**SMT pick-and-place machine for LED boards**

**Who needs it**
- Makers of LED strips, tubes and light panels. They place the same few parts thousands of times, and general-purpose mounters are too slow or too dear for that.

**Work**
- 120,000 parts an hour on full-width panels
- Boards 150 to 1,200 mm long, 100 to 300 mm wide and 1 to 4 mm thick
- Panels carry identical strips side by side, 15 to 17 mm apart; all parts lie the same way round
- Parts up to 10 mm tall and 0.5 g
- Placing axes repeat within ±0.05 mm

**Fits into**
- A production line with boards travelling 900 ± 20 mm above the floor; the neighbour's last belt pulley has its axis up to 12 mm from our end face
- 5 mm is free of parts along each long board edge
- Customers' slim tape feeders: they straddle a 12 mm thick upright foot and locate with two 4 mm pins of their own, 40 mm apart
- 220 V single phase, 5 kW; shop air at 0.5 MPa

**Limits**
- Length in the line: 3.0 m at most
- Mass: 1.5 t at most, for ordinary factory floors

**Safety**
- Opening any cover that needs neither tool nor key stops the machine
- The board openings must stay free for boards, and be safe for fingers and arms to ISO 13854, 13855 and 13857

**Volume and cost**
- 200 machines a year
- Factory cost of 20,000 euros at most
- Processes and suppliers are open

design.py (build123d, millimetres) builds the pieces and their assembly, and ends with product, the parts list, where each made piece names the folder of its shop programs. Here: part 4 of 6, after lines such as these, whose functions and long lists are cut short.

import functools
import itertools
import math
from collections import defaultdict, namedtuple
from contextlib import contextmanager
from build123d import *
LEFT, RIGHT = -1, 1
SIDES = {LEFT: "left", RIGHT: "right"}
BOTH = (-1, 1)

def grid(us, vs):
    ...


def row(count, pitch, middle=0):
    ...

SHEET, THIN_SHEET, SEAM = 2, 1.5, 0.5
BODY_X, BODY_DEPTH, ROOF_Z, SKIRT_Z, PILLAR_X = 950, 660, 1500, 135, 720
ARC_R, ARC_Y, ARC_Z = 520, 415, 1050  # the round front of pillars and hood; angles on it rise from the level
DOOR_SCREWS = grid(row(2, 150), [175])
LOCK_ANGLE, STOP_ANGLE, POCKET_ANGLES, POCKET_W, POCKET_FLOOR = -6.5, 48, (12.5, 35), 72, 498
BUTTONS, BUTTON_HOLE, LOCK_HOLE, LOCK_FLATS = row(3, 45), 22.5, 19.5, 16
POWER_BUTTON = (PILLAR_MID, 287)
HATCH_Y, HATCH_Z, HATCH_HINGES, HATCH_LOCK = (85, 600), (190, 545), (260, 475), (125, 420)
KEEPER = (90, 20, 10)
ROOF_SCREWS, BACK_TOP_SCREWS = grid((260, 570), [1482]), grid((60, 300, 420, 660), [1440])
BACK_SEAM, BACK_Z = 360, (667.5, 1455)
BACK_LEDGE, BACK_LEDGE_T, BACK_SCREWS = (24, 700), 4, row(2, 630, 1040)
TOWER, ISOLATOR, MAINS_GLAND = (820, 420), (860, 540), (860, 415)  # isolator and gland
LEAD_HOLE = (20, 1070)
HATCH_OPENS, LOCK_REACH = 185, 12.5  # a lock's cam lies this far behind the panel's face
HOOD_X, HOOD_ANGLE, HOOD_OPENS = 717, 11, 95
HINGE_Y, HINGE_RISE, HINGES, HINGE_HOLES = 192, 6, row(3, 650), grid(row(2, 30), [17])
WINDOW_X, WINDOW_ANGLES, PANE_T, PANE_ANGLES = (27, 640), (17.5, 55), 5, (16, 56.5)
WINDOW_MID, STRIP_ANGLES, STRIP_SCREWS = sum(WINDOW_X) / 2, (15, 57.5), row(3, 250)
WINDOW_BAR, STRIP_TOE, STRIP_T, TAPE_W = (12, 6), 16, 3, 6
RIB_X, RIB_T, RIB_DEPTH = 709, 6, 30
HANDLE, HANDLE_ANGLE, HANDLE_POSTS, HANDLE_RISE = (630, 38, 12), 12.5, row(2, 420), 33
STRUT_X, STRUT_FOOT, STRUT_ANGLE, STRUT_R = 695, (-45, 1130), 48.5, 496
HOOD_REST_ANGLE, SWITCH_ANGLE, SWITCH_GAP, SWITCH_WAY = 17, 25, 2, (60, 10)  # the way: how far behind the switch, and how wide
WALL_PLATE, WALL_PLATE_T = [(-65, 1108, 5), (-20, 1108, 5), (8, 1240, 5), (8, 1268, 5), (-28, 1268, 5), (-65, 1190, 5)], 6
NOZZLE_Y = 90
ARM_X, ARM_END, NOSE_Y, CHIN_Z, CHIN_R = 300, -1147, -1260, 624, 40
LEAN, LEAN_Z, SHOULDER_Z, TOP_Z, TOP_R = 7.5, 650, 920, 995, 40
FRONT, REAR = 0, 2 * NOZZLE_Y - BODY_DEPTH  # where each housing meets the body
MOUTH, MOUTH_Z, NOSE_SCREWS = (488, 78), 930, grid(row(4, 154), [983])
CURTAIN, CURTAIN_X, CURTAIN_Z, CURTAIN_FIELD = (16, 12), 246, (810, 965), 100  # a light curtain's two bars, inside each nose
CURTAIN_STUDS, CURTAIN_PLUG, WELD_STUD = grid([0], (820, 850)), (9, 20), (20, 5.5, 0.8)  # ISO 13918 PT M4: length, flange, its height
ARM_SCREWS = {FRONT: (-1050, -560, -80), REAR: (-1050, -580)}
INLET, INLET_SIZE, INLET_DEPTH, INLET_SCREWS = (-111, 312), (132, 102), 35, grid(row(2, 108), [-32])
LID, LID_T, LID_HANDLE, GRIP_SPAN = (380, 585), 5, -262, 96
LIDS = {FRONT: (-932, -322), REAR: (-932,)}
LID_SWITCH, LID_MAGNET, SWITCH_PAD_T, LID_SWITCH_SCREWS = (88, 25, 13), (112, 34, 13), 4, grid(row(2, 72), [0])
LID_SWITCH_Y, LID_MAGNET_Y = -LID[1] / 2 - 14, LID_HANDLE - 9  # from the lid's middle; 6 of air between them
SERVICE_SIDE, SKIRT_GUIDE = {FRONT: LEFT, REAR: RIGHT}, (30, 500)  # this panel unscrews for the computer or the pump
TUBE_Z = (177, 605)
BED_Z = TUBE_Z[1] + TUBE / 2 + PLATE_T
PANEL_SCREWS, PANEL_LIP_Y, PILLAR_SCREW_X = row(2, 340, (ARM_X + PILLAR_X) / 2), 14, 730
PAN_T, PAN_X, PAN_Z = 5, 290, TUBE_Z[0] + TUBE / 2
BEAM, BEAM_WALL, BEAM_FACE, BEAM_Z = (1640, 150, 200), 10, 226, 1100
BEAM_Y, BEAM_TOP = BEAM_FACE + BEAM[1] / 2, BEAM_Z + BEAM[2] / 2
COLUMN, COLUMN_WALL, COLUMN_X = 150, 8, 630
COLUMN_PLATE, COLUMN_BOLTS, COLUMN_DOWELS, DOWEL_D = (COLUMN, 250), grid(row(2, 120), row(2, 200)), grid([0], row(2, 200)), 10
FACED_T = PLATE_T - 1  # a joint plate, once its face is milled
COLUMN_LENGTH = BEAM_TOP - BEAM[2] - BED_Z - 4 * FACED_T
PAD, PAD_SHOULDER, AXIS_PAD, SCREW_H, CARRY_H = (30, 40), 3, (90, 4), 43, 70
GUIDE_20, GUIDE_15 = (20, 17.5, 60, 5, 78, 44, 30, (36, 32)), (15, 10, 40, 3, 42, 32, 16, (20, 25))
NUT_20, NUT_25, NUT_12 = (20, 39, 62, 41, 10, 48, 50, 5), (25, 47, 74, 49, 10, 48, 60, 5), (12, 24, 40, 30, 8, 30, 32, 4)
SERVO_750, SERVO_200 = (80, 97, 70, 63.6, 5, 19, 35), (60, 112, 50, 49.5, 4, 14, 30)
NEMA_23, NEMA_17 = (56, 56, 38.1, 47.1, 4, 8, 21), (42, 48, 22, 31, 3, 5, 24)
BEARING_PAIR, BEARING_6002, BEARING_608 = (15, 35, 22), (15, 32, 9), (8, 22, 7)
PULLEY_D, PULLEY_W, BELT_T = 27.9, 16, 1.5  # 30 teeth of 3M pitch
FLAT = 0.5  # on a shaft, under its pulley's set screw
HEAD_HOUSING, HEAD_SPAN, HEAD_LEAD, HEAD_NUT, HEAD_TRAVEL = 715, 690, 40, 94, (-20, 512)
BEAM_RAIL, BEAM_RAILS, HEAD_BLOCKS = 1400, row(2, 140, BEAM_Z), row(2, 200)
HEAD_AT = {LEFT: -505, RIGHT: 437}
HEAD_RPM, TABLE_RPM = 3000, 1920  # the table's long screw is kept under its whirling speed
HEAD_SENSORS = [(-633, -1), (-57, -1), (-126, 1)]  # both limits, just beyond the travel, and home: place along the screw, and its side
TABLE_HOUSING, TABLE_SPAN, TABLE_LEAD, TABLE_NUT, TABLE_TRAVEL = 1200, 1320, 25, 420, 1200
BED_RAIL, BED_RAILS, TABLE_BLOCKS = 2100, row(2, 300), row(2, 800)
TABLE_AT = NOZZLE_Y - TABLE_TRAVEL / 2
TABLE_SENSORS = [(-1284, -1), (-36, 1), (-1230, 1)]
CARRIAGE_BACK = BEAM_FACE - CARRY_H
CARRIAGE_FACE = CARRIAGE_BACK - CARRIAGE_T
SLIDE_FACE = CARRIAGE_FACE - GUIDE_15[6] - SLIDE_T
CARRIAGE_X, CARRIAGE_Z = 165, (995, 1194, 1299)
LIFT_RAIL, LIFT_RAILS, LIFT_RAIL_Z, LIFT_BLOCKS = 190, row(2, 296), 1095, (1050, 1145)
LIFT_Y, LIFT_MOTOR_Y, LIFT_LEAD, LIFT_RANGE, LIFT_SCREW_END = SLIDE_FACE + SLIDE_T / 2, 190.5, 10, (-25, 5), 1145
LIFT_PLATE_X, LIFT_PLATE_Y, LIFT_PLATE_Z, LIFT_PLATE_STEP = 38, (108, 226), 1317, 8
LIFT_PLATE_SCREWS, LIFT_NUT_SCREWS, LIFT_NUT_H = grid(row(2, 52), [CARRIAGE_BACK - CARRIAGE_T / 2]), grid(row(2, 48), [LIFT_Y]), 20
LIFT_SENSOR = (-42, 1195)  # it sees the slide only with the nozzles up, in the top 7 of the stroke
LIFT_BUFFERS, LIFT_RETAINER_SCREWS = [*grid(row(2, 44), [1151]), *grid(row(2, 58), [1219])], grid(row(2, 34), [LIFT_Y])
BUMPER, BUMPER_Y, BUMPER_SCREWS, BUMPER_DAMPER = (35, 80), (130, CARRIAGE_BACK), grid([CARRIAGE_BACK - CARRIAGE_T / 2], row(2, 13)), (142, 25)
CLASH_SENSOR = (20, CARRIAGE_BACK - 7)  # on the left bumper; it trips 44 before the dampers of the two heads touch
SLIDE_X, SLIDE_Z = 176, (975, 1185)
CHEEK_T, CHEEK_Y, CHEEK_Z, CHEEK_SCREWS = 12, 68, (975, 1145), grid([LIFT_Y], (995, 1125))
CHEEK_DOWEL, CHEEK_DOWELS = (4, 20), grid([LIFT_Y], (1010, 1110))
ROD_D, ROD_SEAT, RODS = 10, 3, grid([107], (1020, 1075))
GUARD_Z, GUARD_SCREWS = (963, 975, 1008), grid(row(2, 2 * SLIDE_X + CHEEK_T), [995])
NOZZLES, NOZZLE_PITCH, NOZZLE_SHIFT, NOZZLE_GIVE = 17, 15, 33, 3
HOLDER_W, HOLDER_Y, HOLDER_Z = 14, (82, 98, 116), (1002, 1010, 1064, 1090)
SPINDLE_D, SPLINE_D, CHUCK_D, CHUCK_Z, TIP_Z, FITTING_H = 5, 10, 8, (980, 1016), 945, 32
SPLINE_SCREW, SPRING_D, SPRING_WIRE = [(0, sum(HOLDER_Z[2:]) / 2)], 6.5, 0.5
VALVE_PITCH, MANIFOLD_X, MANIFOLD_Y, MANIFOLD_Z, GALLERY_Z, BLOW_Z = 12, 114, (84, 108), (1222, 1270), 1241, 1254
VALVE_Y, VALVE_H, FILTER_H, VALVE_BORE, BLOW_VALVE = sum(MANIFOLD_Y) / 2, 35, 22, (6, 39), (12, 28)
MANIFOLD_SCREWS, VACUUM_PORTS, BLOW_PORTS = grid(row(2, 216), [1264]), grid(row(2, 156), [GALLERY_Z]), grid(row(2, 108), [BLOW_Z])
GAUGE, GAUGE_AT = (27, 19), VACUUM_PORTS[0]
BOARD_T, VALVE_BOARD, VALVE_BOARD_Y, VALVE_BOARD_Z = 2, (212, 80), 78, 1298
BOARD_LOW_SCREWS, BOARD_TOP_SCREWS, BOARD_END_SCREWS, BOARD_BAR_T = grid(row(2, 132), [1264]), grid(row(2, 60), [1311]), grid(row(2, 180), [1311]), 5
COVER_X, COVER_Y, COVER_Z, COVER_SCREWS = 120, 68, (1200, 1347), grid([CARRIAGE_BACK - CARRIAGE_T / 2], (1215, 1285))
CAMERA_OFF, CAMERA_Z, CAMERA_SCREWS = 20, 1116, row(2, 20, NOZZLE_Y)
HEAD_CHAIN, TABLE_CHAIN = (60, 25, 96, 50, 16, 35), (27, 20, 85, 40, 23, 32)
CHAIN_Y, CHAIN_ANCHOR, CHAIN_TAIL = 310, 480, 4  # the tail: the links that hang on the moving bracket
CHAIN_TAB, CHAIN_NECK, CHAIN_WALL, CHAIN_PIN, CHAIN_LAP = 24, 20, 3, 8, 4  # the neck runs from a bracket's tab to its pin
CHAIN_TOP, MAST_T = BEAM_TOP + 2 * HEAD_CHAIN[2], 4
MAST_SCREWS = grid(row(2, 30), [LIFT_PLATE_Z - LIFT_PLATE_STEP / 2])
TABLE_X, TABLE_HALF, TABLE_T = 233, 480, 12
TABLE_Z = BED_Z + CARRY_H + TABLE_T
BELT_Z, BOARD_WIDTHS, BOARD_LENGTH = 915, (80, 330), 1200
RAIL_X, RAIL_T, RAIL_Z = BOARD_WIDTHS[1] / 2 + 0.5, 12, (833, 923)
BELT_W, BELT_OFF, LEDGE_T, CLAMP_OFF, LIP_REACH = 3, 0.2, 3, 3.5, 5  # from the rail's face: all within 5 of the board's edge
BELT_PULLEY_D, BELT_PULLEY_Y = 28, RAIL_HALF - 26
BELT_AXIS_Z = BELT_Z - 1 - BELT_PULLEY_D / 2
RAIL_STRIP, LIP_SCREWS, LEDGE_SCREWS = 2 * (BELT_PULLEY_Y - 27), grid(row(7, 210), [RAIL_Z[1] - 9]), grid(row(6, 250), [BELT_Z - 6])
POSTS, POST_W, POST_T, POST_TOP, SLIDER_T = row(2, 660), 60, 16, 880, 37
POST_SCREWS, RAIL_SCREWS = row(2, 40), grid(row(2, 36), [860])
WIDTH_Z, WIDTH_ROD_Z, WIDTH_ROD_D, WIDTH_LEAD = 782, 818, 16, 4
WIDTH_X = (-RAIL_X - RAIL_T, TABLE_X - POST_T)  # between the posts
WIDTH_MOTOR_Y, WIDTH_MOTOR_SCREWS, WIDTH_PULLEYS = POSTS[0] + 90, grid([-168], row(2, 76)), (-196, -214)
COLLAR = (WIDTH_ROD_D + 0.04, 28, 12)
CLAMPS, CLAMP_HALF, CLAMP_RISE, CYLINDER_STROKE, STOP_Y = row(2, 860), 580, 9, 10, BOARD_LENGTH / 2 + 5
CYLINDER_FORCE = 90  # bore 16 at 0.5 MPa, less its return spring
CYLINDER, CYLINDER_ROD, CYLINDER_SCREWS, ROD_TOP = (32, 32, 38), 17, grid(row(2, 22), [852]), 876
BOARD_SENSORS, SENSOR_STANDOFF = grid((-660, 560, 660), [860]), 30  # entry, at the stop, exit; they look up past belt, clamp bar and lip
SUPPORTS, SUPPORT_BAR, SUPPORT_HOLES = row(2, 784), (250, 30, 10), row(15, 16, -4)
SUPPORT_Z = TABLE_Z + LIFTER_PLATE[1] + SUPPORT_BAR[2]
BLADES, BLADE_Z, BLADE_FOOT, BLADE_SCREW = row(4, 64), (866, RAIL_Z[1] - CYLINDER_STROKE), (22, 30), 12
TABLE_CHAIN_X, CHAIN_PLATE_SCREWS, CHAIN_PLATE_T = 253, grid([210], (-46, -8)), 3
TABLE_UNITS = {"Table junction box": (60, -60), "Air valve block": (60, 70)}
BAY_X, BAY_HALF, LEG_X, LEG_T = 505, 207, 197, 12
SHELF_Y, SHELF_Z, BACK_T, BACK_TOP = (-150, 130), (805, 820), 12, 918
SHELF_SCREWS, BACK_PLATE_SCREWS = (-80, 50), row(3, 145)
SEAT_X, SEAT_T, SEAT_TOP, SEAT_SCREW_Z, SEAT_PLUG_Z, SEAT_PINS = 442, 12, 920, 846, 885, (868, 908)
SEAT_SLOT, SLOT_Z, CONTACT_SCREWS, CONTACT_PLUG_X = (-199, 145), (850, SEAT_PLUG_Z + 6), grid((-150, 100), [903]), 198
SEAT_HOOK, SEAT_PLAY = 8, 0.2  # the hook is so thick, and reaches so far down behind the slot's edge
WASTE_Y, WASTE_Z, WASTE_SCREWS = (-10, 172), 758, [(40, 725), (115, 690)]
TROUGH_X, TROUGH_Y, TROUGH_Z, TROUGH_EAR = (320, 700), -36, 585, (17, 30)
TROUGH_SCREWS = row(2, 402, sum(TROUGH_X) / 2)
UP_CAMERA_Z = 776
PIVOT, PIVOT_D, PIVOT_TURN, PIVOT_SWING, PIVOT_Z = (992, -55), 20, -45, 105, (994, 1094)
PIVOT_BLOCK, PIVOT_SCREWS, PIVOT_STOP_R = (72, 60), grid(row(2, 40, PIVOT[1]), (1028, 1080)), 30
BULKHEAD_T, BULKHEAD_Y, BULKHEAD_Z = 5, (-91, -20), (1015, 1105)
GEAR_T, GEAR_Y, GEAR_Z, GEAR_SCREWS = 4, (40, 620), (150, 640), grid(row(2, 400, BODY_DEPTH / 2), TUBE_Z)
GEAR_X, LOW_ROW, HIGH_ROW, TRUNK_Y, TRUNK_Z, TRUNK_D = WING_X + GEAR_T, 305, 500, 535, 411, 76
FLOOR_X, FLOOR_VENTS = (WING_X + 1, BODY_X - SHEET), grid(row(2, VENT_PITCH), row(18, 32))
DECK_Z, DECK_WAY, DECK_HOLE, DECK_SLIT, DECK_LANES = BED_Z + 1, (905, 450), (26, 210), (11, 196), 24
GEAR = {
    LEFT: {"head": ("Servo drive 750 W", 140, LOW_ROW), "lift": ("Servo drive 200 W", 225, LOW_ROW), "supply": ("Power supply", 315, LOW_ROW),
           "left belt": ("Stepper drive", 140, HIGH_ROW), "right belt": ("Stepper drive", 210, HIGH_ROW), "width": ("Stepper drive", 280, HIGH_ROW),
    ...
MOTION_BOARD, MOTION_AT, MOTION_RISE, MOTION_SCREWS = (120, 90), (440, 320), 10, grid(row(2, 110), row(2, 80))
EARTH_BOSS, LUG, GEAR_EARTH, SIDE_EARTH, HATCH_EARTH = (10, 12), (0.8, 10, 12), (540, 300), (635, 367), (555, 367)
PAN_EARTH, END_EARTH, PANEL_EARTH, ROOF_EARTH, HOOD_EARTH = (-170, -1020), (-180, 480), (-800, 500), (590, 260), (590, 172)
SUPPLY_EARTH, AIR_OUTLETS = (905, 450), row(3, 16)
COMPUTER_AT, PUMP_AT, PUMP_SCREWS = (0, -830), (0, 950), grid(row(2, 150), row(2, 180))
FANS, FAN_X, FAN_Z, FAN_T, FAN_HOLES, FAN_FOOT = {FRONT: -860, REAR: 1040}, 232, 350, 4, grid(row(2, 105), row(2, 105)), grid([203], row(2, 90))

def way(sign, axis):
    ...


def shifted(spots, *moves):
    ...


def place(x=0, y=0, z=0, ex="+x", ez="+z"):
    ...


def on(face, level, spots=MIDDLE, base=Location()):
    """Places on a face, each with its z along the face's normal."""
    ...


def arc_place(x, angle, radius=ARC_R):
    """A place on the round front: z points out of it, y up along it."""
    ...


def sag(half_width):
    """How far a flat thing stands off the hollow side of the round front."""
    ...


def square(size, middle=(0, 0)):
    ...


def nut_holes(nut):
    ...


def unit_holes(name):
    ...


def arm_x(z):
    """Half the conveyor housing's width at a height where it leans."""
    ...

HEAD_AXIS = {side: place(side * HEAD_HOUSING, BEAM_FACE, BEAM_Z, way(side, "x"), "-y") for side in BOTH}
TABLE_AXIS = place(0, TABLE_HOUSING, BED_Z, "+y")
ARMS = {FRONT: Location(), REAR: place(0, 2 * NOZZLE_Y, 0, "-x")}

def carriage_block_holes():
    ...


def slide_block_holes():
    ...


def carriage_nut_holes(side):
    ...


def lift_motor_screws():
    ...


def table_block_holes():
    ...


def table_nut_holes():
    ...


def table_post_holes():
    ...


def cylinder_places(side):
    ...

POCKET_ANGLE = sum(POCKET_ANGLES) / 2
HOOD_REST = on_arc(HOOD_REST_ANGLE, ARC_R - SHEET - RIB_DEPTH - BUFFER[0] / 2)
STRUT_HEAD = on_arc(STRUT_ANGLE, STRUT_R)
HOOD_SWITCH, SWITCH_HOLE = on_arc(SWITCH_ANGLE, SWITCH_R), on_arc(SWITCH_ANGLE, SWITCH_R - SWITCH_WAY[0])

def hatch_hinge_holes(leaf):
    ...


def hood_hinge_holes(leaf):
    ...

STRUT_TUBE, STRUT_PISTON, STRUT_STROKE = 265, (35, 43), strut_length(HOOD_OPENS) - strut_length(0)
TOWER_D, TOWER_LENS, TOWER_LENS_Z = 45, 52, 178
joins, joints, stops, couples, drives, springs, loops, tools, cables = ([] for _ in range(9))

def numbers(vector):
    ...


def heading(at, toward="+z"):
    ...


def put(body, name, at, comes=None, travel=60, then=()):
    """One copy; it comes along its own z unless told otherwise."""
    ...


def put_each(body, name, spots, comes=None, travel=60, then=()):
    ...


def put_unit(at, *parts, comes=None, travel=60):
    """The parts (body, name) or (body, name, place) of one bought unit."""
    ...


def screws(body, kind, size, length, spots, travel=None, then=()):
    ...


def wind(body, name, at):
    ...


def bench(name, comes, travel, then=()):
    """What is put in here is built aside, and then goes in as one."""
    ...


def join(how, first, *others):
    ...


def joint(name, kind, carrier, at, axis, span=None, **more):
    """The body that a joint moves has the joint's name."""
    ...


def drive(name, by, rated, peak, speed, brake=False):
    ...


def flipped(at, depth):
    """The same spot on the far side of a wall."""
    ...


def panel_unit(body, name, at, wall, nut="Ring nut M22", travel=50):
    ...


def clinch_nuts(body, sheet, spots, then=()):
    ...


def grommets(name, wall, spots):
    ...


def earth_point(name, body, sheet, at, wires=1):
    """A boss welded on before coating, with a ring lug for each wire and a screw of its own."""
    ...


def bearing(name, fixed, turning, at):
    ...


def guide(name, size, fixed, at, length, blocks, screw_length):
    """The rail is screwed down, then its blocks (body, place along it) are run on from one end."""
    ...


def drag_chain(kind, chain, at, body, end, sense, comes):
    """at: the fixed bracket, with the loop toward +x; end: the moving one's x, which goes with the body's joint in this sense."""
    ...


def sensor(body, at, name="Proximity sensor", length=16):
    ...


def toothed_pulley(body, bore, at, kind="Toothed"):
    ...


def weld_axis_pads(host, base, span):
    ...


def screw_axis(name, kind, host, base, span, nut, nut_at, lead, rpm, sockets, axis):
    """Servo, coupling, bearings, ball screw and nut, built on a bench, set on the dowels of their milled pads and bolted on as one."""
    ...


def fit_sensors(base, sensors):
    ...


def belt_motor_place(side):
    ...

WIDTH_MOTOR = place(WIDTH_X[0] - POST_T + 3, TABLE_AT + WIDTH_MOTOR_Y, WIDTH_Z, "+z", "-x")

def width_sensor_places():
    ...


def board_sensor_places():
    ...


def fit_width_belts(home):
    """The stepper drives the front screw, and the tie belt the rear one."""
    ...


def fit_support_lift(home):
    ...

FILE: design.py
def build_table():
    home = Pos(0, TABLE_AT, 0)
    for x in BED_RAILS:
        guide("Bed", GUIDE_20, "frame", place(x, NOZZLE_Y, BED_Z + PAD[1], "+y"), BED_RAIL, [("table", TABLE_AT - NOZZLE_Y + y) for y in TABLE_BLOCKS], 20)
    fit_sensors(TABLE_AXIS, TABLE_SENSORS)
    joint("table", "slide", "frame", home * Pos(0, 0, TABLE_Z), "+y", (0, TABLE_TRAVEL))
    screw_axis("table", "Table", "Bed-1", TABLE_AXIS, TABLE_SPAN, NUT_25, TABLE_AT + TABLE_NUT - TABLE_HOUSING, TABLE_LEAD, TABLE_RPM, "-z", "+y")
    (near, far), narrowest = WIDTH_X, BOARD_WIDTHS[0] - BOARD_WIDTHS[1]
    with bench("table", "+z", 260):
        plate = put("table", "Table", home)
        for at in width_sensor_places():
            sensor("table", at)
        fit_support_lift(home)
        for y, end in zip(POSTS, ("front", "rear")):
            turning, line = end + " width screw", home * Pos(0, y, 0)
            with bench(end + " width guide", "+z", 150):
                screw, shell = put_unit(line, (turning, "Width screw", line * Pos(0, 0, WIDTH_Z)), ("width", "Width nut", on("-x", -near, [(0, WIDTH_Z)], line)[0]))
                with bench(end + " slider", "+x", 80):
                    slider = put("width", "Rail slider", line * Pos(-near, 0, 0))
                    bushing = join("press", put("width", "Ball bushing", on("-x", SLIDER_T - near, [(0, WIDTH_ROD_Z)], line)[0]), slider)
                screws("width", "Cap", 4, 16, on("-x", -near - NUT_12[4], shifted(nut_holes(NUT_12), (0, WIDTH_Z)), line))
                put("table", "Width rod", line * Pos((near + far) / 2, 0, WIDTH_ROD_Z), "-x", 80)
                ring = on("-x", narrowest - near, [(0, WIDTH_ROD_Z)], line)[0]
                collar = put("table", "Shaft collar", ring, travel=120)
                screws("table", "Set", 6, 6, on("+x", WIDTH_ROD_D / 2 + 6, [(0, COLLAR[2] / 2)], ring))
                for side, x in zip(BOTH, WIDTH_X):
                    post = line * place(x, 0, 0, way(-side, "x"))
                    with bench(f"{end} {SIDES[side]} post", way(side, "x"), 70):
                        put("table", "Rail post", post)
                        bearing("Bearing 608", "table", turning, on("+x", -BEARING_608[2], [(0, WIDTH_Z)], post)[0])
                    screws("table", "Button", 6, 30, on("-x", -POST_T, [(0, WIDTH_ROD_Z)], post))
            joint(turning, "hinge", "table", line * Pos(0, 0, WIDTH_Z), "+x")
            if end == "front":
                couples.append({"follows": turning, "drive": "width", "ratio": -360 / WIDTH_LEAD, "between": [screw, shell], "unit": True})
        screws("table", "Cap", 6, 25, on("-z", TABLE_Z - TABLE_T, table_post_holes(), home))
        with bench("width motor", "+z", 90):
            put("table", "Width motor bracket", home * Pos(0, WIDTH_MOTOR_Y, 0))
            motor = put_unit(WIDTH_MOTOR, ("table", "Width stepper"), ("width rotor", "Width stepper rotor"), comes="+x")
            screws("table", "Button", 4, 8, on("+z", 3, square(NEMA_23[3]), WIDTH_MOTOR))
        screws("table", "Cap", 4, 12, on("+z", TABLE_Z + 3, shifted(WIDTH_MOTOR_SCREWS, (0, WIDTH_MOTOR_Y)), home))
        fit_width_belts(home)
        for name, spot in TABLE_UNITS.items():
            mount_unit("table", name, on("+z", TABLE_Z, [spot], home)[0])
        put("table", "Chain plate", home)
        screws("table", "Cap", 4, 12, on("+z", TABLE_Z + CHAIN_PLATE_T, CHAIN_PLATE_SCREWS, home))
    screws("table", "Cap", 5, 18, on("+z", TABLE_Z, table_block_holes(), home))
    screws("table", "Cap", 6, 25, on("+z", TABLE_Z, table_nut_holes(), home))
    joint("width", "slide", "table", home * Pos(-near, 0, WIDTH_ROD_Z), "+x", (narrowest, 0))
    stops.append({"joint": "width", "at": narrowest, "between": [bushing, collar]})
    joint("width rotor", "hinge", "table", WIDTH_MOTOR, "+x")
    drive("width", motor, 1130, 1690, 25)  # 0.8 N m running and 1.2 holding, on a lead of 4
    tools.append({"on": plate, "at": [0, TABLE_AT, BELT_Z], "payload_kg": 3})
    for side, carrier in ((LEFT, "table"), (RIGHT, "width")):
        build_conveyor_rail(side, carrier, home)
    put_each("support", "Support blade", [home * Pos(x, 0, 0) for x in BLADES], travel=120)
    screws("support", "Button", 4, 10, on("+z", SUPPORT_Z + THIN_SHEET, grid([x + BLADE_SCREW for x in BLADES], SUPPORTS), home))
    drag_chain("Table", TABLE_CHAIN, place(TABLE_CHAIN_X, NOZZLE_Y, BED_Z, "+y"), "table", TABLE_AT - NOZZLE_Y, 1, "+x")


def build_conveyor_rail(side, carrier, home):
    name, inward = SIDES[side], way(-side, "x")
    face = home * place(side * RAIL_X, 0, 0, inward)  # x points over the board
    inner = lambda level, spots: on(inward, side * (RAIL_X - level), spots, home)
    with bench(name + " rail", "+z", 140):
        put(carrier, name.title() + " conveyor rail", home)
        flange = belt_motor_place(side)
        wheel, idle = (home * place(side * RAIL_X, y, BELT_AXIS_Z, "+z", inward) for y in (-BELT_PULLEY_Y, BELT_PULLEY_Y))
        motor = put_unit(flange, (carrier, "Belt stepper"), (name + " belt", "Belt stepper rotor", wheel * Pos(0, 0, -RAIL_T)), comes=way(side, "x"))
        screws(carrier, "Cap", 3, 12, on("+z", RAIL_T - 4, square(NEMA_17[3]), flange))
        pulley = put(name + " belt", "Belt pulley", wheel)
        screws(name + " belt", "Set", 3, 4, on("+x", NEMA_17[5] / 2 - FLAT + 4, [(0, 9.3)], wheel))
        _, idler = put_unit(idle, (carrier, "Idler axle"), (name + " idler", "Idler wheel"))
        put(carrier, "Belt ledge", face, inward)
        screws(carrier, "Countersunk", 3, 10, inner(LEDGE_T, LEDGE_SCREWS))
        belt = wind(carrier, "Conveyor belt", home * place(side * (RAIL_X - BELT_OFF - BELT_W / 2), -BELT_PULLEY_Y, BELT_AXIS_Z, "+y", "+x"))
        for y in cylinder_places(side):
            mover, at = "board stop" if y == STOP_Y else name + " clamp", home * place(side * RAIL_X, y, RAIL_Z[0], inward)
            cylinder = put_unit(at, (carrier, "Air cylinder"), (mover, "Air piston", at * Pos(CYLINDER_ROD, 0, 0)), comes=inward)
            screws(carrier, "Cap", 4, 40, inner(CYLINDER[0], shifted(CYLINDER_SCREWS, (y, 0))))
            if y != CLAMPS[0]:
                force, rise = (CYLINDER_FORCE, CYLINDER_STROKE) if y == STOP_Y else (len(CLAMPS) * CYLINDER_FORCE, CLAMP_RISE)
                joint(mover, "slide", carrier, at * Pos(CYLINDER_ROD, 0, CYLINDER[2]), "+z", (0, rise))
                drive(mover, cylinder, force, force, 100)
        bar = put(name + " clamp", "Clamp bar", face)
        screws(name + " clamp", "Button", 4, 8, on("+z", ROD_TOP + THIN_SHEET, grid([CYLINDER_ROD], CLAMPS), face))
        if side == LEFT:
            pin = face * Pos(CYLINDER_ROD, STOP_Y, ROD_TOP)
            put("board stop", "Stop pin", pin)
            screws("board stop", "Cap", 4, 30, [pin * Pos(0, 0, BELT_Z - 16 - ROD_TOP)])
            for at in board_sensor_places():
                put(carrier, "Standoff", at * Pos(0, 0, -SENSOR_STANDOFF), travel=15)
                sensor(carrier, at, "Board sensor")
        lip = put(carrier, "Rail lip", face)
        stops.append({"joint": name + " clamp", "at": CLAMP_RISE, "between": [bar, lip]})
        screws(carrier, "Button", 3, 8, on("-x", -RAIL_T - THIN_SHEET, LIP_SCREWS, face))
    screws(carrier, "Cap", 5, 25, inner(0, shifted(RAIL_SCREWS, *grid(POSTS, [0]))), 70)
    joint(name + " belt", "hinge", carrier, wheel, "-x")
    joint(name + " idler", "hinge", carrier, idle, "-x")
    couples.append({"follows": name + " idler", "drive": name + " belt", "between": [idler, pulley], "belt": belt})
    drive(name + " belt", motor, 0.45, 0.55, 2400)


def build_gantry():
    """All four joints are milled faces. Their dowel holes are reamed through both plates once the beam stands square to the table."""
    foot = BED_Z + 2 * FACED_T
    top = foot + COLUMN_LENGTH
    for side in BOTH:
        at = Pos(side * COLUMN_X, BEAM_Y, 0)
        join("press", f"Column pad-{1 + (side > 0)}", *put_each("frame", "Dowel", on("+z", BED_Z + FACED_T - 15, COLUMN_DOWELS, at), travel=30))
        with bench(SIDES[side] + " column", "+z", 40):
            base = put("frame", "Column plate", at * place(0, 0, foot, ez="-z"), "+z")
            column = put("frame", "Column", at * Pos(0, 0, foot))
            head = put("frame", "Column plate", at * Pos(0, 0, top))
        join("weld", column, base, head)
        screws("frame", "Cap", 12, 35, on("+z", foot, COLUMN_BOLTS, at))
        join("press", head, *put_each("frame", "Dowel", on("+z", top + FACED_T - 15, COLUMN_DOWELS, at), travel=30))
    with bench("beam", "+z", 40):
        beam = put("frame", "Beam", Pos(0, BEAM_Y, BEAM_Z))
        join("weld", beam, *put_each("frame", "Beam foot", [place(side * COLUMN_X, BEAM_Y, top + 2 * FACED_T, ez="-z") for side in BOTH]))
        for base in HEAD_AXIS.values():
            weld_axis_pads(beam, base, HEAD_SPAN)
        join("weld", beam, *put_each("frame", "Beam pad", [place(0, BEAM_FACE, z, ez="-y") for z in BEAM_RAILS]))
        for side in BOTH:
            join("weld", beam, put("frame", "Beam cap", place(side * BEAM[0] / 2, BEAM_Y, BEAM_Z, way(side, "x")), way(side, "x")))
    for side in BOTH:
        screws("frame", "Cap", 12, 35, on("-z", top, COLUMN_BOLTS, Pos(side * COLUMN_X, BEAM_Y, 0)))
    for z in BEAM_RAILS:
        blocks = [(SIDES[side] + " head", HEAD_AT[side] + x) for side in BOTH for x in HEAD_BLOCKS]
        guide("Beam", GUIDE_20, "frame", place(0, BEAM_FACE - PAD[1], z, ez="-y"), BEAM_RAIL, blocks, 20)
    for side in BOTH:
        name = SIDES[side] + " head"
        fit_sensors(HEAD_AXIS[side], HEAD_SENSORS)
        joint(name, "slide", "frame", Pos(HEAD_AT[side], CARRIAGE_BACK, BEAM_Z), "+x", sorted(side * x - HEAD_AT[side] for x in HEAD_TRAVEL))
        screw_axis(name, "Head", beam, HEAD_AXIS[side], HEAD_SPAN, NUT_20, side * HEAD_AT[side] + HEAD_NUT - HEAD_HOUSING, HEAD_LEAD, HEAD_RPM, way(-side, "z"), "+x")


def nozzle_places(side):
    return row(NOZZLES, NOZZLE_PITCH, -side * NOZZLE_SHIFT)


def camera_sides(side):
    """Each head looks at its feeders from its outer cheek; the right one also carries the fiducial camera."""
    return BOTH if side == RIGHT else (LEFT,)


def lift_motor_place(side):
    return place(HEAD_AT[side], LIFT_MOTOR_Y, LIFT_PLATE_Z - LIFT_PLATE_STEP, way(side, "y"))


def bumper_place(side):
    return place(HEAD_AT[side] - side * CARRIAGE_X, 0, BEAM_Z, way(-side, "x"), way(-side, "z"))


CLASH_PLACE = bumper_place(LEFT) * place(*CLASH_SENSOR, BUMPER[1] / 2, "-x")


def build_head(side):
    head, lift, home = SIDES[side] + " head", SIDES[side] + " lift", Pos(HEAD_AT[side], 0, 0)
    front = lambda level, spots: on("-y", level, spots, home)
    top = lambda level, spots: on("+z", level, spots, home)
    with bench(SIDES[side] + " carriage", "-y", 60):
        put(head, "Carriage", home)
        for x in LIFT_RAILS:
            guide("Lift", GUIDE_15, head, home * place(x, CARRIAGE_FACE, LIFT_RAIL_Z, "+z", "-y"), LIFT_RAIL, [(lift, z - LIFT_RAIL_Z) for z in LIFT_BLOCKS], 12)
        sensor(head, home * place(LIFT_SENSOR[0], CARRIAGE_FACE, LIFT_SENSOR[1], "+z", "-y"))
        put_each(head, "Buffer", front(CARRIAGE_FACE, LIFT_BUFFERS[:2]), travel=15)
        bumper = bumper_place(side)
        put(head, "Bumper", bumper, way(-side, "x"))
        screws(head, "Cap", 5, 35, on("+x", BUMPER[0] - 9, BUMPER_SCREWS, bumper))
        put_each(head, "Damper", on("+x", BUMPER[0], [BUMPER_DAMPER], bumper), travel=15)
        if side == LEFT:
            sensor(head, CLASH_PLACE, "Clash sensor")
    screws(head, "Cap", 5, 18, front(CARRIAGE_FACE, carriage_block_holes()))
    screws(head, "Cap", 6, 25, front(CARRIAGE_FACE, carriage_nut_holes(side)))

    slide = put(lift, "Slide", home, "-y")
    screws(lift, "Cap", 3, 10, front(SLIDE_FACE + 3.5, slide_block_holes()))
    seat, shoulder, turning = SLIDE_Z[1] + LIFT_NUT_H, LIFT_PLATE_Z - 2 * BEARING_608[2], lift + " screw"
    on_screw = lambda z: home * Pos(0, LIFT_Y, z)
    put(lift, "Lift nut block", home * Pos(0, 0, SLIDE_Z[1]))
    screws(lift, "Cap", 4, 30, top(seat, LIFT_NUT_SCREWS))
    screw, shell = put_unit(on_screw(shoulder), (turning, "Lift screw"), (lift, "Lift nut", on_screw(seat)), travel=170)
    screws(lift, "Cap", 4, 16, top(seat + NUT_12[4], shifted(nut_holes(NUT_12), (0, LIFT_Y))))
    put_each(head, "Buffer", front(CARRIAGE_FACE, LIFT_BUFFERS[2:]), travel=15)
    flange = lift_motor_place(side)
    with bench(lift + " plate", "+z", 150):
        plate = put(head, "Lift plate", home)
        for k in range(2):
            join("press", bearing("Bearing 608", head, turning, on_screw(shoulder + k * BEARING_608[2]))[0], plate)
        put(head, "Lift retainer", home * Pos(0, 0, LIFT_PLATE_Z))
        screws(head, "Cap", 3, 8, top(LIFT_PLATE_Z + SHEET, LIFT_RETAINER_SCREWS))
        motor = put_unit(flange, (head, "Lift servo"), (lift + " rotor", "Lift servo rotor"), comes="-z")
        screws(head, "Button", 4, 20, top(LIFT_PLATE_Z, lift_motor_screws()))
        put_each(head, "Nut M4", on("-z", -8, square(SERVO_200[3]), flange), travel=10)
    screws(head, "Cap", 5, 30, top(LIFT_PLATE_Z, LIFT_PLATE_SCREWS))
    put(turning, "Bearing nut M8", on_screw(LIFT_PLATE_Z), travel=30)
    level = LIFT_PLATE_Z + 7
    pulleys = [toothed_pulley(lift + " rotor", 14, flange * Pos(0, 0, level - flange.position.Z), "Plain"), toothed_pulley(turning, 8, on_screw(level))]
    belt = wind(head, "Lift belt", on_screw(level + PULLEY_W / 2) * Rot(0, 0, 90))
    joint(lift, "slide", head, on_screw(seat), "+z", LIFT_RANGE)
    joint(turning, "hinge", head, on_screw(shoulder), "+z")
    joint(lift + " rotor", "hinge", head, flange, "+z")
    couples.append({"follows": turning, "drive": lift, "ratio": -360 / LIFT_LEAD, "between": [screw, shell], "unit": True})
    couples.append({"follows": lift + " rotor", "drive": turning, "between": pulleys, "belt": belt})
    drive(lift, motor, 340, 1020, 50 * LIFT_LEAD, brake=True)

    with bench(SIDES[side] + " nozzle bank", "-y", 80):
        put_each(lift, "Holder rod", [home * Pos(0, y, z) for y, z in RODS])
        for k, x in enumerate(nozzle_places(side)):
            build_nozzle(f"{SIDES[side]} nozzle {k + 1}", lift, home * Pos(x, 0, 0), SLIDE_X + ROD_SEAT - x + HOLDER_W)
        for end in BOTH:
            outward = way(end, "x")
            with bench(f"{SIDES[side]} bank's {SIDES[end]} cheek", outward, 40):
                put(lift, "Cheek", home * Pos(end * (SLIDE_X + CHEEK_T / 2), 0, 0))
                if end in camera_sides(side):
                    put(lift, "Camera", home * place(end * (SLIDE_X + CHEEK_T), NOZZLE_Y, CAMERA_Z, outward), outward)
                    screws(lift, "Cap", 3, 16, on(way(-end, "x"), end * SLIDE_X, grid(CAMERA_SCREWS, [CAMERA_Z]), home))
            screws(lift, "Cap", 5, 20, on(outward, end * (SLIDE_X + CHEEK_T - ROD_SEAT), RODS, home))
    for end in BOTH:
        join("press", slide, *put_each(lift, "Cheek dowel", on(way(end, "x"), end * (SLIDE_X + CHEEK_T - CHEEK_DOWEL[1]), CHEEK_DOWELS, home), travel=22))
        screws(lift, "Cap", 4, 20, on(way(end, "x"), end * (SLIDE_X + CHEEK_T), CHEEK_SCREWS, home))
    put(lift, "Nozzle guard", home, "-y")
    screws(lift, "Cap", 4, 10, front(CHEEK_Y - SHEET, GUARD_SCREWS))

    valves = grid(row(NOZZLES, VALVE_PITCH), [VALVE_Y])
    put(head, "Board bar", home, "-y")
    with bench(SIDES[side] + " manifold", "-y", 80):
        put(head, "Manifold", home)
        for end in BOTH:
            screws(head, "Set", 10, 8, on(way(end, "x"), end * MANIFOLD_X, grid([VALVE_Y], (GALLERY_Z, BLOW_Z)), home))
        inlet, spare = on("+y", MANIFOLD_Y[1], VACUUM_PORTS[::side], home)
        put(head, "Hose fitting", inlet)
        screws(head, "Set", 10, 8, [spare * Pos(0, 0, 1)])
        inlet, spare = on("+y", MANIFOLD_Y[1], BLOW_PORTS[::side], home)
        put(head, "Blow-off valve", inlet)
        screws(head, "Set", 5, 6, [spare])
        put_each(head, "Vacuum gauge", front(MANIFOLD_Y[0], [GAUGE_AT]), travel=10)
        put_each(head, "Vacuum valve", top(MANIFOLD_Z[1], valves), travel=45)
        put_each(head, "Vacuum filter", on("-z", MANIFOLD_Z[0], valves, home), travel=10)
    put_each(head, "Manifold spacer", front(CARRIAGE_FACE, MANIFOLD_SCREWS), "+z", 60)
    screws(head, "Cap", 4, 70, front(MANIFOLD_Y[0], MANIFOLD_SCREWS))
    put_each(head, "Short spacer", front(MANIFOLD_Y[0], BOARD_LOW_SCREWS))
    put_each(head, "Long spacer", front(LIFT_PLATE_Y[0] - BOARD_BAR_T, BOARD_TOP_SCREWS + BOARD_END_SCREWS))
    put(head, "Valve board", home * place(0, VALVE_BOARD_Y - BOARD_T, VALVE_BOARD_Z, "-x", "+y"), "-y")
    for length, spots in ((12, BOARD_LOW_SCREWS), (40, BOARD_TOP_SCREWS), (30, BOARD_END_SCREWS)):
        screws(head, "Cap", 3, length, front(VALVE_BOARD_Y - BOARD_T, spots))
    put(head, "Head cover", home, "-y", 100)
    for end in BOTH:
        screws(head, "Button", 4, 8, on(way(end, "x"), end * COVER_X, COVER_SCREWS, home))
    put(head, "Chain mast", home, "+y", 30)
    screws(head, "Cap", 4, 10, on("+y", LIFT_PLATE_Y[1] + MAST_T, MAST_SCREWS, home))
    anchor = place(side * CHAIN_ANCHOR, CHAIN_Y, BEAM_TOP, way(side, "x"))
    drag_chain("Head", HEAD_CHAIN, anchor, head, side * HEAD_AT[side] + CHAIN_TAB / 2 - CHAIN_ANCHOR, side, "+y")


def build_nozzle(name, lift, at, travel):
    level = lambda z: at * Pos(0, NOZZLE_Y, z)
    with bench(name, "+x", travel):
        holder = put(lift, "Nozzle holder", at)
        spring = put(lift, "Nozzle spring", level(CHUCK_Z[1]), "-y", 20)
        sleeve, _ = put_unit(level(HOLDER_Z[3]), (lift, "Spline nut", level(HOLDER_Z[2])), (name, "Spline shaft"), travel=90)
        screws(lift, "Set", 3, 3, on("-y", NOZZLE_Y - SPLINE_D / 2 - 3, SPLINE_SCREW, at))
        chuck = put(name, "Nozzle chuck", level(CHUCK_Z[0]), "-z", 40)
        fitting = put(name, "Tube fitting", level(HOLDER_Z[3]), travel=10)
        tip = put(name, "Nozzle", level(CHUCK_Z[0]), "-z", 10)
    screws(lift, "Set", 4, 8, on("+z", RODS[1][1] + ROD_D / 2 + 8, [(0, RODS[1][0])], at))
    joint(name, "slide", lift, level(HOLDER_Z[2]), "+z", (0, NOZZLE_GIVE))
    stops.extend([{"joint": name, "at": 0, "between": [fitting, sleeve]}, {"joint": name, "at": NOZZLE_GIVE, "between": [chuck, holder]}])
    springs.append({"copy": spring, "from": [name, numbers(level(CHUCK_Z[1]).position)], "to": [lift, numbers(level(HOLDER_Z[2]).position)]})
    if name.endswith(f" {NOZZLES // 2 + 1}"):
        tools.append({"on": tip, "at": numbers(level(TIP_Z).position), "payload_kg": 0.1})


def up_camera_place(side):
    return place(side * (BAY_X - LEG_X - LEG_T / 2), NOZZLE_Y, UP_CAMERA_Z, way(-side, "x"), "-z")


def build_feeder_bay(side):
    bay, back = Pos(side * BAY_X, 0, 0), SHELF_Y[1]
    panel = place(0, 0, 0) if side == RIGHT else Pos(-ARM_X - PILLAR_X, 0, 0)
    for front, at in ((True, panel), (False, place(0, BODY_DEPTH, 0, "-x") * panel)):
        put("frame", "Lower panel", at, heading(at, "-y"))
        screws("frame", "Button", 5, 10, on("-y", 0, grid(PANEL_SCREWS, TUBE_Z[:1]), at))
        screws("frame", "Button", 5, 10, on("+z", BED_Z + SHEET, grid(PANEL_SCREWS, [PANEL_LIP_Y]), at))
        if front:
            put("frame", "Waste trough", Pos(side * sum(TROUGH_X) / 2, 0, 0), "-y")
        screws("frame", "Button", 5, 10, on("-y", -SHEET * front, grid(TROUGH_SCREWS, TUBE_Z[1:]), at))
    with bench(SIDES[side] + " waste box", "-y", 220):
        box = put("frame", "Waste box", bay)
        for end in BOTH:
            clinch_nuts("frame", box, on(way(-end, "x"), end * (LEG_X - LEG_T / 2 - SHEET), WASTE_SCREWS, bay), [(0, 0, -80)])
        chute = join("weld", put("frame", "Waste chute", bay, "-z", 70), box)
        join("weld", put("frame", "Tape guide", bay, "+y", 100), box, chute)
    for end in BOTH:
        screws("frame", "Button", 4, 16, on(way(end, "x"), end * (LEG_X + LEG_T / 2), WASTE_SCREWS, bay))
    put("frame", "Camera", up_camera_place(side), "+z", 120)
    screws("frame", "Cap", 3, 16, on("+x", 0, grid([y - NOZZLE_Y for y in CAMERA_SCREWS], [0]), up_camera_place(side) * Rot(0, 0, 180) * Pos(LEG_T, 0, 0)))
    lanes = row(NOZZLES, NOZZLE_PITCH, side * SEAT_X)
    with bench(SIDES[side] + " feeder base", "-y", 300):
        put("frame", "Feeder shelf", bay)
        put("frame", "Feeder back", place(side * BAY_X, back - BACK_T / 2, 0, way(side, "x")))
        screws("frame", "Cap", 5, 25, on("-z", SHELF_Z[0], grid(BACK_PLATE_SCREWS, [back - BACK_T / 2]), bay))
        put("frame", SIDES[side].title() + " contact strip", bay * Pos(0, back, 0), "+y")
        screws("frame", "Cap", 4, 16, on("+y", back + 8, [(side * x, z) for x, z in CONTACT_SCREWS], bay))
        put_each("frame", "Feeder seat", [Pos(x, 0, 0) for x in lanes], "+z", SEAT_HOOK + 1, [(0, -40, 0)])
        screws("frame", "Set", 5, 12, on("-y", back - BACK_T - 12, grid(lanes, [SEAT_SCREW_Z])), 16)
    screws("frame", "Button", 5, 20, on("+z", SHELF_Z[1] - 6, grid((-LEG_X, LEG_X), SHELF_SCREWS), bay))


def mount_unit(body, name, at, comes=None, travel=30):
    put(body, name, at, comes, travel)
    screws(body, "Cap", 4, 8, on("+z", 2, unit_holes(name), at))


def gear_place(side, y, z):
    return place(side * GEAR_X, y, z, way(side, "y"), way(side, "x"))

def fit_electrics():
    floor = PAN_Z + PAN_T
    mount_unit("frame", "Computer", Pos(*COMPUTER_AT, floor), "-x", 450)
    put("frame", "Vacuum pump", Pos(*PUMP_AT, floor), "-x", 450)
    screws("frame", "Cap", 5, 10, on("+z", floor + 5, shifted(PUMP_SCREWS, PUMP_AT)))
    for k, y in enumerate(FANS.values()):
        with bench(f"fan {k + 1}", "+x", 130):
            put("frame", "Fan bracket", Pos(0, y, 0))
            fan = on("+x", FAN_X, [(y, FAN_Z)])[0]
            put("frame", "Fan", fan)
            screws("frame", "Cap", 4, 30, on("+z", 25, FAN_HOLES, fan))
        screws("frame", "Cap", 4, 8, on("+z", floor + FAN_T, shifted(FAN_FOOT, (0, y))))
    for side in BOTH:
        with bench(SIDES[side] + " gear plate", way(side, "x"), 60):
            plate = put("frame", SIDES[side].title() + " gear plate", Location())
            earth_point(("gear", side), "frame", plate, gear_place(side, *GEAR_EARTH), 2)
            grommets("Trunk grommet", plate, [gear_place(side, TRUNK_Y, TRUNK_Z)])
            for name, y, z in GEAR[side].values():
                mount_unit("frame", name, gear_place(side, y, z))
            board = gear_place(side, *MOTION_AT)
            put_each("frame", "Board spacer", on("+z", 0, MOTION_SCREWS, board))
            put("frame", "Motion board", board * Pos(0, 0, MOTION_RISE))
            screws("frame", "Cap", 3, 16, on("+z", MOTION_RISE + BOARD_T, MOTION_SCREWS, board))
        screws("frame", "Cap", 5, 10, on(way(side, "x"), side * GEAR_X, GEAR_SCREWS))


def lid_places(arm):
    return [ARMS[arm] * Pos(0, y, TOP_Z - SHEET) * Rot(0, 0, 180 * k) for k, y in enumerate(LIDS[arm])]


def lid_switch_places(arm):
    return [flipped(at * Pos(0, LID_SWITCH_Y, 0), SWITCH_PAD_T) for at in lid_places(arm)]


def curtain_places(arm):
    return [ARMS[arm] * Pos(side * CURTAIN_X, NOSE_Y + SHEET, 0) for side in BOTH]


def curtain_studs(arm, level):
    return [spot for at in curtain_places(arm) for spot in on("+y", level, CURTAIN_STUDS, at)]


def fit_arm(arm):
    """End panel, nose and one side are a weldment; the top and the other side unscrew."""
    base, name, free = ARMS[arm], "Front" if arm == FRONT else "Rear", SERVICE_SIDE[arm]
    out, aside = heading(base, "-y"), heading(base, way(free, "x"))
    side_screws = lambda side: screws("frame", "Button", 5, 10, on(way(side, "x"), side * ARM_X, grid(ARM_SCREWS[arm], TUBE_Z), base))
    with bench(name.lower() + " housing", out, arm - NOSE_Y + 20):
        end = put("frame", name + " end panel", base)
        earth_point(("end", arm), "frame", end, on("+y", ARM_END + SHEET, [END_EARTH], base)[0])
        if arm == FRONT:
            inlet = Pos(INLET[0], ARM_END + SHEET, INLET[1])
            join("weld", put("frame", "Inlet pocket", inlet, "+y"), end)
        nose = join("weld", put("frame", "Nose", base, out), end)
        join("weld", put("frame", f"{name} {SIDES[-free]} side", base, heading(base, way(-free, "x"))), end, nose)
        # The studs are set by a template in the mouth and welded by capacitor discharge, which leaves the outside unmarked; they are capped for coating
        join("weld", nose, *put_each("frame", "Weld stud", curtain_studs(arm, 0), travel=25))
        for half, at in zip(("emitter", "receiver"), curtain_places(arm)):
            put("frame", "Light curtain " + half, at, heading(base, "+y"), 25)
        put_each("frame", "Lock nut M4", curtain_studs(arm, CURTAIN[1]), travel=15)
        if arm == FRONT:
            put("frame", "Air unit", inlet * Pos(0, INLET_DEPTH, 0), "+y")
            screws("frame", "Button", 4, 8, on("-y", INLET_DEPTH - SHEET, INLET_SCREWS, inlet))
    side_screws(-free)
    ledges = []
    with bench(name.lower() + " top", heading(base * Rot(0, free * LEAN, 0)), 90):
        top = put("frame", name + " top", base)
        join("weld", top, put("frame", "Top bar", base, "-z"))
        for y in LIDS[arm]:
            ledges.append(put_each("frame", "Lid ledge", on("+z", TOP_Z - SHEET, grid(row(2, LID[0]), [y]), base), "-z"))
            join("weld", top, *ledges[-1])
            for side in BOTH:
                at = base * Pos(side * arm_x(SHOULDER_Z), y, SHOULDER_Z) * Rot(0, side * (90 - LEAN), 0) * Pos(0, 0, -SHEET)
                join("weld", top, put("frame", "Skirt guide", at, heading(at, "-z"), 10))
        join("weld", top, *put_each("frame", "Switch pad", [at * Pos(0, LID_SWITCH_Y, 0) for at in lid_places(arm)], "-z"))
        for at in lid_switch_places(arm):
            put("frame", "Lid switch", at)
            screws("frame", "Cap", 4, 16, on("+z", LID_SWITCH[2], LID_SWITCH_SCREWS, at))
    screws("frame", "Button", 4, 8, on("-y", NOSE_Y, NOSE_SCREWS, base))
    with bench(name.lower() + " service panel", aside, SHEET + SEAM, [[200 * v for v in out], [60 * v for v in aside]]):
        panel = put("frame", f"{name} {SIDES[free]} side", base)
        earth_point(("panel", arm), "frame", panel, on(way(-free, "x"), free * (ARM_X - SHEET), [PANEL_EARTH], base)[0])
    side_screws(free)
    for k, at in enumerate(lid_places(arm)):
        with bench(f"{name.lower()} lid {k + 1}", "+z", 55):
            lid = put("frame", "Lid", at)
            put("frame", "Lid grip", at * Pos(0, LID_HANDLE, LID_T))
            put("frame", "Lid magnet", at, "-z")
            screws("frame", "Button", 5, 25, on("-z", -LID_MAGNET[2], grid(row(2, GRIP_SPAN), [LID_HANDLE]), at))
        join("rests", lid, *ledges[k])


def fit_lock(name, body, kind, at, wall):
    """A quarter turn of the key; its tumblers hold it at both ends."""
    housing, plug = put_unit(at, (body, kind), (name, kind + " barrel"), travel=25)
    put(body, "Ring nut M19", flipped(at, wall), travel=25)
    joint(name, "hinge", body, at, heading(at), (0, 90), holds_by=[housing, plug])
    stops.extend({"joint": name, "at": angle, "between": [plug, housing]} for angle in (0, 90))


def fit_lock_cam(name, at, then=()):
    cam = put(name, "Lock cam", at, heading(at, "-z"), 10, then)
    screws(name, "Button", 4, 8, [flipped(at, LOCK_REACH + 4)], then=then)
    return cam


def door_place(side, angle, radius=ARC_R):
    return arc_place(side * (PILLAR_X + BODY_X - SHEET) / 2, angle, radius)


SWITCH_PLACE = place(PILLAR_X, *HOOD_SWITCH, "+y", "-x") * Rot(0, 0, SWITCH_ANGLE)


def back_ledge_place(side, x):
    return place(side * x, BODY_DEPTH - SHEET - BACK_LEDGE_T / 2, sum(BACK_SCREWS) / 2, way(side, "x"), "+y")


def fit_pillar(side):
    name, out, inward = SIDES[side].title(), way(side, "x"), way(-side, "x")
    middle, behind = Pos(side * (PILLAR_X + BODY_X - SHEET) / 2, 0, 0), side * (PILLAR_X + SHEET)
    with bench(SIDES[side] + " pillar", out, 260):
        plate = put("frame", name + " pillar side", Location())
        clinch_nuts("frame", plate, on(inward, side * (BODY_X - SHEET), hatch_hinge_holes(1)))
        earth_point(("pillar", side), "frame", plate, on(inward, side * (BODY_X - SHEET), [SIDE_EARTH])[0], 2)
        keeper = join("weld", put("frame", "Keeper", place(side * (BODY_X - SHEET), HATCH_Y[0], HATCH_LOCK[1], "+z", out), inward), plate)
        floor = put("frame", "Pillar floor", Pos(side * sum(FLOOR_X) / 2, BODY_DEPTH / 2, SKIRT_Z), inward)
        back = put("frame", name + " pillar back", Location(), inward)
        strips = [back, put("frame", name + " pillar skirt", Location(), inward)]
        join("weld", floor, plate, *strips)
        deck = join("weld", put("frame", "Pillar deck", place(0, 0, DECK_Z + SHEET / 2, out, way(side, "z")), inward, 230), plate, *strips)
        if side == RIGHT:
            earth_point("supply", "frame", back, on("-y", BODY_DEPTH - SHEET, [SUPPLY_EARTH])[0], 2)
            strips.append(put("frame", "Bulkhead", Location(), inward))
        join("weld", back, put("frame", "Door ledge", middle * Pos(0, 0, ROOF_Z - SHEET), "-z", 30))
        with bench(SIDES[side] + " inner wall", inward, 110):
            wall = put("frame", "Pillar wall", Pos(side * (PILLAR_X + SHEET / 2), 0, 0))
            clinch_nuts("frame", wall, on(out, behind, ROOF_SCREWS))
            join("weld", wall, put("frame", "Back ledge", back_ledge_place(side, PILLAR_X - BACK_LEDGE[0] / 2), inward))
            join("weld", wall, put("frame", "Wall plate", Pos(behind + side * WALL_PLATE_T / 2, 0, 0), out))
        join("weld", wall, put("frame", "Keeper", arc_place(behind + side * KEEPER[0] / 2, LOCK_ANGLE, ARC_R - SHEET - 0.1)))
        for strip in strips:
            join("weld", strip, plate, wall)
        join("weld", deck, wall)
        grommets("Cable entry", deck, [Pos(side * DECK_WAY[0], DECK_WAY[1], DECK_Z + SHEET)])
        grommets("Switch grommet", wall, on(inward, side * PILLAR_X, [SWITCH_HOLE]))
        if side == RIGHT:
            panel_unit("frame", "Push button", on("-y", 0, [POWER_BUTTON])[0], SHEET)
            panel_unit("frame", "Isolator", on("+y", BODY_DEPTH, [ISOLATOR])[0], SHEET, travel=70)
            for at in on("+y", BODY_DEPTH, [MAINS_GLAND]) + on("+x", BODY_X, [LEAD_HOLE]):
                panel_unit("frame", "Cable gland", at, SHEET, "Ring nut M20", 20)
            tower = Pos(*TOWER, ROOF_Z)
            lenses = [("frame", colour + " lamp", tower * Pos(0, 0, TOWER_LENS_Z + k * TOWER_LENS)) for k, colour in enumerate(("Green", "Amber", "Red"))]
            put_unit(tower, ("frame", "Tower base"), *lenses, ("frame", "Tower cap", tower * Pos(0, 0, TOWER_LENS_Z + 3 * TOWER_LENS)), travel=20)
            put("frame", "Ring nut M20", flipped(tower, SHEET), travel=20)
            put("frame", "Pivot block", Location(), "+x")
            screws("frame", "Cap", 6, 16, on("-x", BODY_X - SHEET - BULKHEAD_T, PIVOT_SCREWS))
            sensor("frame", SWITCH_PLACE, "Hood switch")
        rest = put("frame", "Buffer", on(inward, side * PILLAR_X, [HOOD_REST])[0], travel=15)
        fit_hatch(side, keeper)
    screws("frame", "Button", 5, 10, on("-y", 0, grid([side * PILLAR_SCREW_X], TUBE_Z)))
    screws("frame", "Button", 5, 10, on("+y", BODY_DEPTH, grid([side * PILLAR_SCREW_X], TUBE_Z)))
    return rest


def fit_hatch(side, keeper):
    name, out, inward = SIDES[side] + " hatch", way(side, "x"), way(-side, "x")
    lock, latch = name + " lock", gear_place(side, *HATCH_LOCK) * Pos(0, 0, BODY_X - GEAR_X)
    with bench(name, out, 30):
        hatch = put(name, "Hatch", Pos(side * (BODY_X - SHEET / 2), 0, 0))
        clinch_nuts(name, hatch, on(inward, side * (BODY_X - SHEET), hatch_hinge_holes(-1)))
        earth_point(("hatch", side), name, hatch, on(inward, side * (BODY_X - SHEET), [HATCH_EARTH])[0])
        fit_lock(lock, name, "Hatch lock", latch, SHEET)
    for z in HATCH_HINGES:
        at = place(side * BODY_X, HATCH_Y[1], z, way(-side, "z"), out)
        put_unit(at, ("frame", "Hinge leaf"), (name, "Hinge flap", at * Rot(0, 0, 180)))
    heads = [screws(body, "Button", 4, 8, on(out, side * (BODY_X + 3), hatch_hinge_holes(leaf)))[0] for body, leaf in (("frame", 1), (name, -1))]
    cam = fit_lock_cam(lock, latch * Rot(0, 0, 90 + 90 * side))
    joint(name, "hinge", "frame", Pos(side * (BODY_X + HINGE_RISE), HATCH_Y[1], HATCH_HINGES[0]), way(side, "z"), (0, HATCH_OPENS), after={lock: 90}, holds_by=[cam, keeper])
    # Shut, it lies on its keeper; folded right back, the heads of the hinges' screws meet
    stops.extend([{"joint": name, "at": 0, "between": [hatch, keeper]}, {"joint": name, "at": HATCH_OPENS, "between": heads[::-1]}])


def fit_pillar_door(side):
    name, lock, floor = SIDES[side] + " door lock", door_place(side, LOCK_ANGLE), door_place(side, POCKET_ANGLE, POCKET_FLOOR)
    with bench(SIDES[side] + " pillar door", heading(door_place(side, 10)), 90):
        door = put("frame", "Pillar door", Pos(side * (PILLAR_X + BODY_X - SHEET) / 2, 0, 0))
        join("weld", door, put("frame", "Button pocket", floor, heading(floor, "-z")))
        put("frame", "Button plate", floor)
        for at in on("+z", THIN_SHEET, grid([0], BUTTONS), floor):
            panel_unit("frame", "Push button", at, 2 * THIN_SHEET)
        stop = door_place(side, STOP_ANGLE)
        put_unit(stop, ("frame", "Stop button"), ("frame", "Stop knob"))
        put("frame", "Ring nut M22", flipped(stop, SHEET + sag(14)))
        fit_lock(name, "frame", "Door lock", lock, SHEET + sag(12))
    screws("frame", "Button", 4, 8, on("+z", ROOF_Z, shifted(DOOR_SCREWS, (side * (PILLAR_X + BODY_X - SHEET) / 2, 0))))
    fit_lock_cam(name, lock * Rot(0, 0, 90 + 90 * side), [(0, 145, 0), (0, 0, 235), (-side * 139, 0, 0), (0, 0, 300)])  # through the inner wall's window


def fit_hood(rests):
    with bench("roof", "+z", 90):
        roof = put("frame", "Roof", Location())
        clinch_nuts("frame", roof, on("-z", ROOF_Z - SHEET, hood_hinge_holes(1)))
        clinch_nuts("frame", roof, on("-y", BODY_DEPTH - 2 * SHEET, [(side * x, z) for side in BOTH for x, z in BACK_TOP_SCREWS]))
        earth_point("roof", "frame", roof, on("-z", ROOF_Z - SHEET, [ROOF_EARTH])[0], 2)
    for side in BOTH:
        screws("frame", "Button", 4, 8, on(way(-side, "x"), side * (PILLAR_X - SHEET), ROOF_SCREWS), then=[(0, 0, -45)])
        with bench(SIDES[side] + " outer back panel", "+y", 60):
            outer = put("frame", "Outer back panel", place(0, BODY_DEPTH - SHEET / 2, 0, way(side, "x")))
            join("weld", outer, put("frame", "Back ledge", back_ledge_place(side, BACK_SEAM), "-y"))
        put("frame", SIDES[side].title() + " back panel", Location(), "+y")
        edges = grid((BACK_SEAM - BACK_LEDGE[0] / 4, PILLAR_X - BACK_LEDGE[0] * 3 / 4), BACK_SCREWS)
        screws("frame", "Button", 4, 8, on("+y", BODY_DEPTH, [(side * x, z) for x, z in BACK_TOP_SCREWS + edges]))
    tilt = math.degrees(math.atan2(STRUT_FOOT[0] - STRUT_HEAD[0], STRUT_HEAD[1] - STRUT_FOOT[1]))
    for side in BOTH:
        rod, tube, inward = SIDES[side] + " strut rod", SIDES[side] + " strut tube", way(-side, "x")
        foot, head = Pos(side * STRUT_X, *STRUT_FOOT) * Rot(tilt, 0, 0), Pos(side * STRUT_X, *STRUT_HEAD) * Rot(tilt + 180, 0, 90 - 90 * side)
        pin = on(inward, side * PILLAR_X, [STRUT_FOOT])[0]
        strut = put_unit(foot, (rod, "Strut rod"), (tube, "Strut tube", head), ("frame", "Strut pin", pin), comes=inward, travel=15)[:2]
        joint(rod, "hinge", "frame", foot, "+x", (-25, 25))
        joint(tube, "slide", rod, foot, heading(foot), (-5, round(STRUT_STROKE, 1) + 0.1))
        loops.append({"between": [tube, "hood"], "at": numbers(head.position), "axis": [1, 0, 0]})
    inside, middle = ARC_R - SHEET, arc_place(0, sum(WINDOW_ANGLES) / 2)
    with bench("hood", heading(middle), 200):
        skin = put("hood", "Hood", Location())
        clinch_nuts("hood", skin, on("-z", ROOF_Z - SHEET, hood_hinge_holes(-1)))
        earth_point("hood", "hood", skin, on("-z", ROOF_Z - SHEET, [HOOD_EARTH])[0])
        ribs = put_each("hood", "Hood rib", [Pos(x, 0, 0) for x in row(3, RIB_X + RIB_T / 2)], heading(middle, "-z"))
        join("weld", skin, *ribs)
        strips = [[arc_place(side * WINDOW_MID, angle, inside - sag(WINDOW_BAR[0] / 2)) * Rot(0, 0, 180 * k) for side in BOTH] for k, angle in enumerate(STRIP_ANGLES)]
        for edge in strips:
            join("weld", skin, *put_each("hood", "Window bar", edge, heading(edge[0], "-z"), 20))
        put_each("hood", "Window", [Pos(side * (RIB_X + RIB_T / 2) / 2, 0, 0) for side in BOTH], heading(middle, "-z"))
        for edge in strips:
            spots = [bar * Pos(0, 0, -WINDOW_BAR[1]) for bar in edge]
            for tape, strip in zip(*(put_each("hood", name, spots, heading(edge[0], "-z"), 20) for name in ("Pane tape", "Window strip"))):
                join("glue", tape, strip)
            screws("hood", "Button", 4, 8, [at for bar in edge for at in on("-z", -WINDOW_BAR[1] - STRIP_T, grid(STRIP_SCREWS, [0]), bar)])
        put_each("hood", "Handle post", [arc_place(x, HANDLE_ANGLE) for x in HANDLE_POSTS])
        put("hood", "Handle bar", arc_place(0, HANDLE_ANGLE, ARC_R + HANDLE_RISE))
        screws("hood", "Cap", 5, 40, [flipped(arc_place(x, HANDLE_ANGLE), SHEET + sag(4)) for x in HANDLE_POSTS])
    for x in HINGES:
        at = Pos(x, HINGE_Y, ROOF_Z)
        put_unit(at, ("frame", "Hinge leaf"), ("hood", "Hinge flap", at * Rot(0, 0, 180)))
    screws("frame", "Button", 4, 8, on("+z", ROOF_Z + 3, hood_hinge_holes(1)))
    screws("hood", "Button", 4, 8, on("+z", ROOF_Z + 3, hood_hinge_holes(-1)))
    for side in BOTH:
        inward = way(-side, "x")
        put("hood", "Shoulder screw", on(inward, side * RIB_X, [STRUT_HEAD])[0], travel=45, then=[(0, -110, -200), (0, 0, -150)])
    joint("hood", "hinge", "frame", Pos(0, HINGE_Y, ROOF_Z + HINGE_RISE), "-x", (0, HOOD_OPENS), holds_by=strut)
    stops.extend([{"joint": "hood", "at": 0, "between": [ribs[0], rests[0]]}, {"joint": "hood", "at": HOOD_OPENS, "between": strut}])


MONITOR_ARM = Pos(*PIVOT, 0) * Rot(0, 0, PIVOT_TURN)
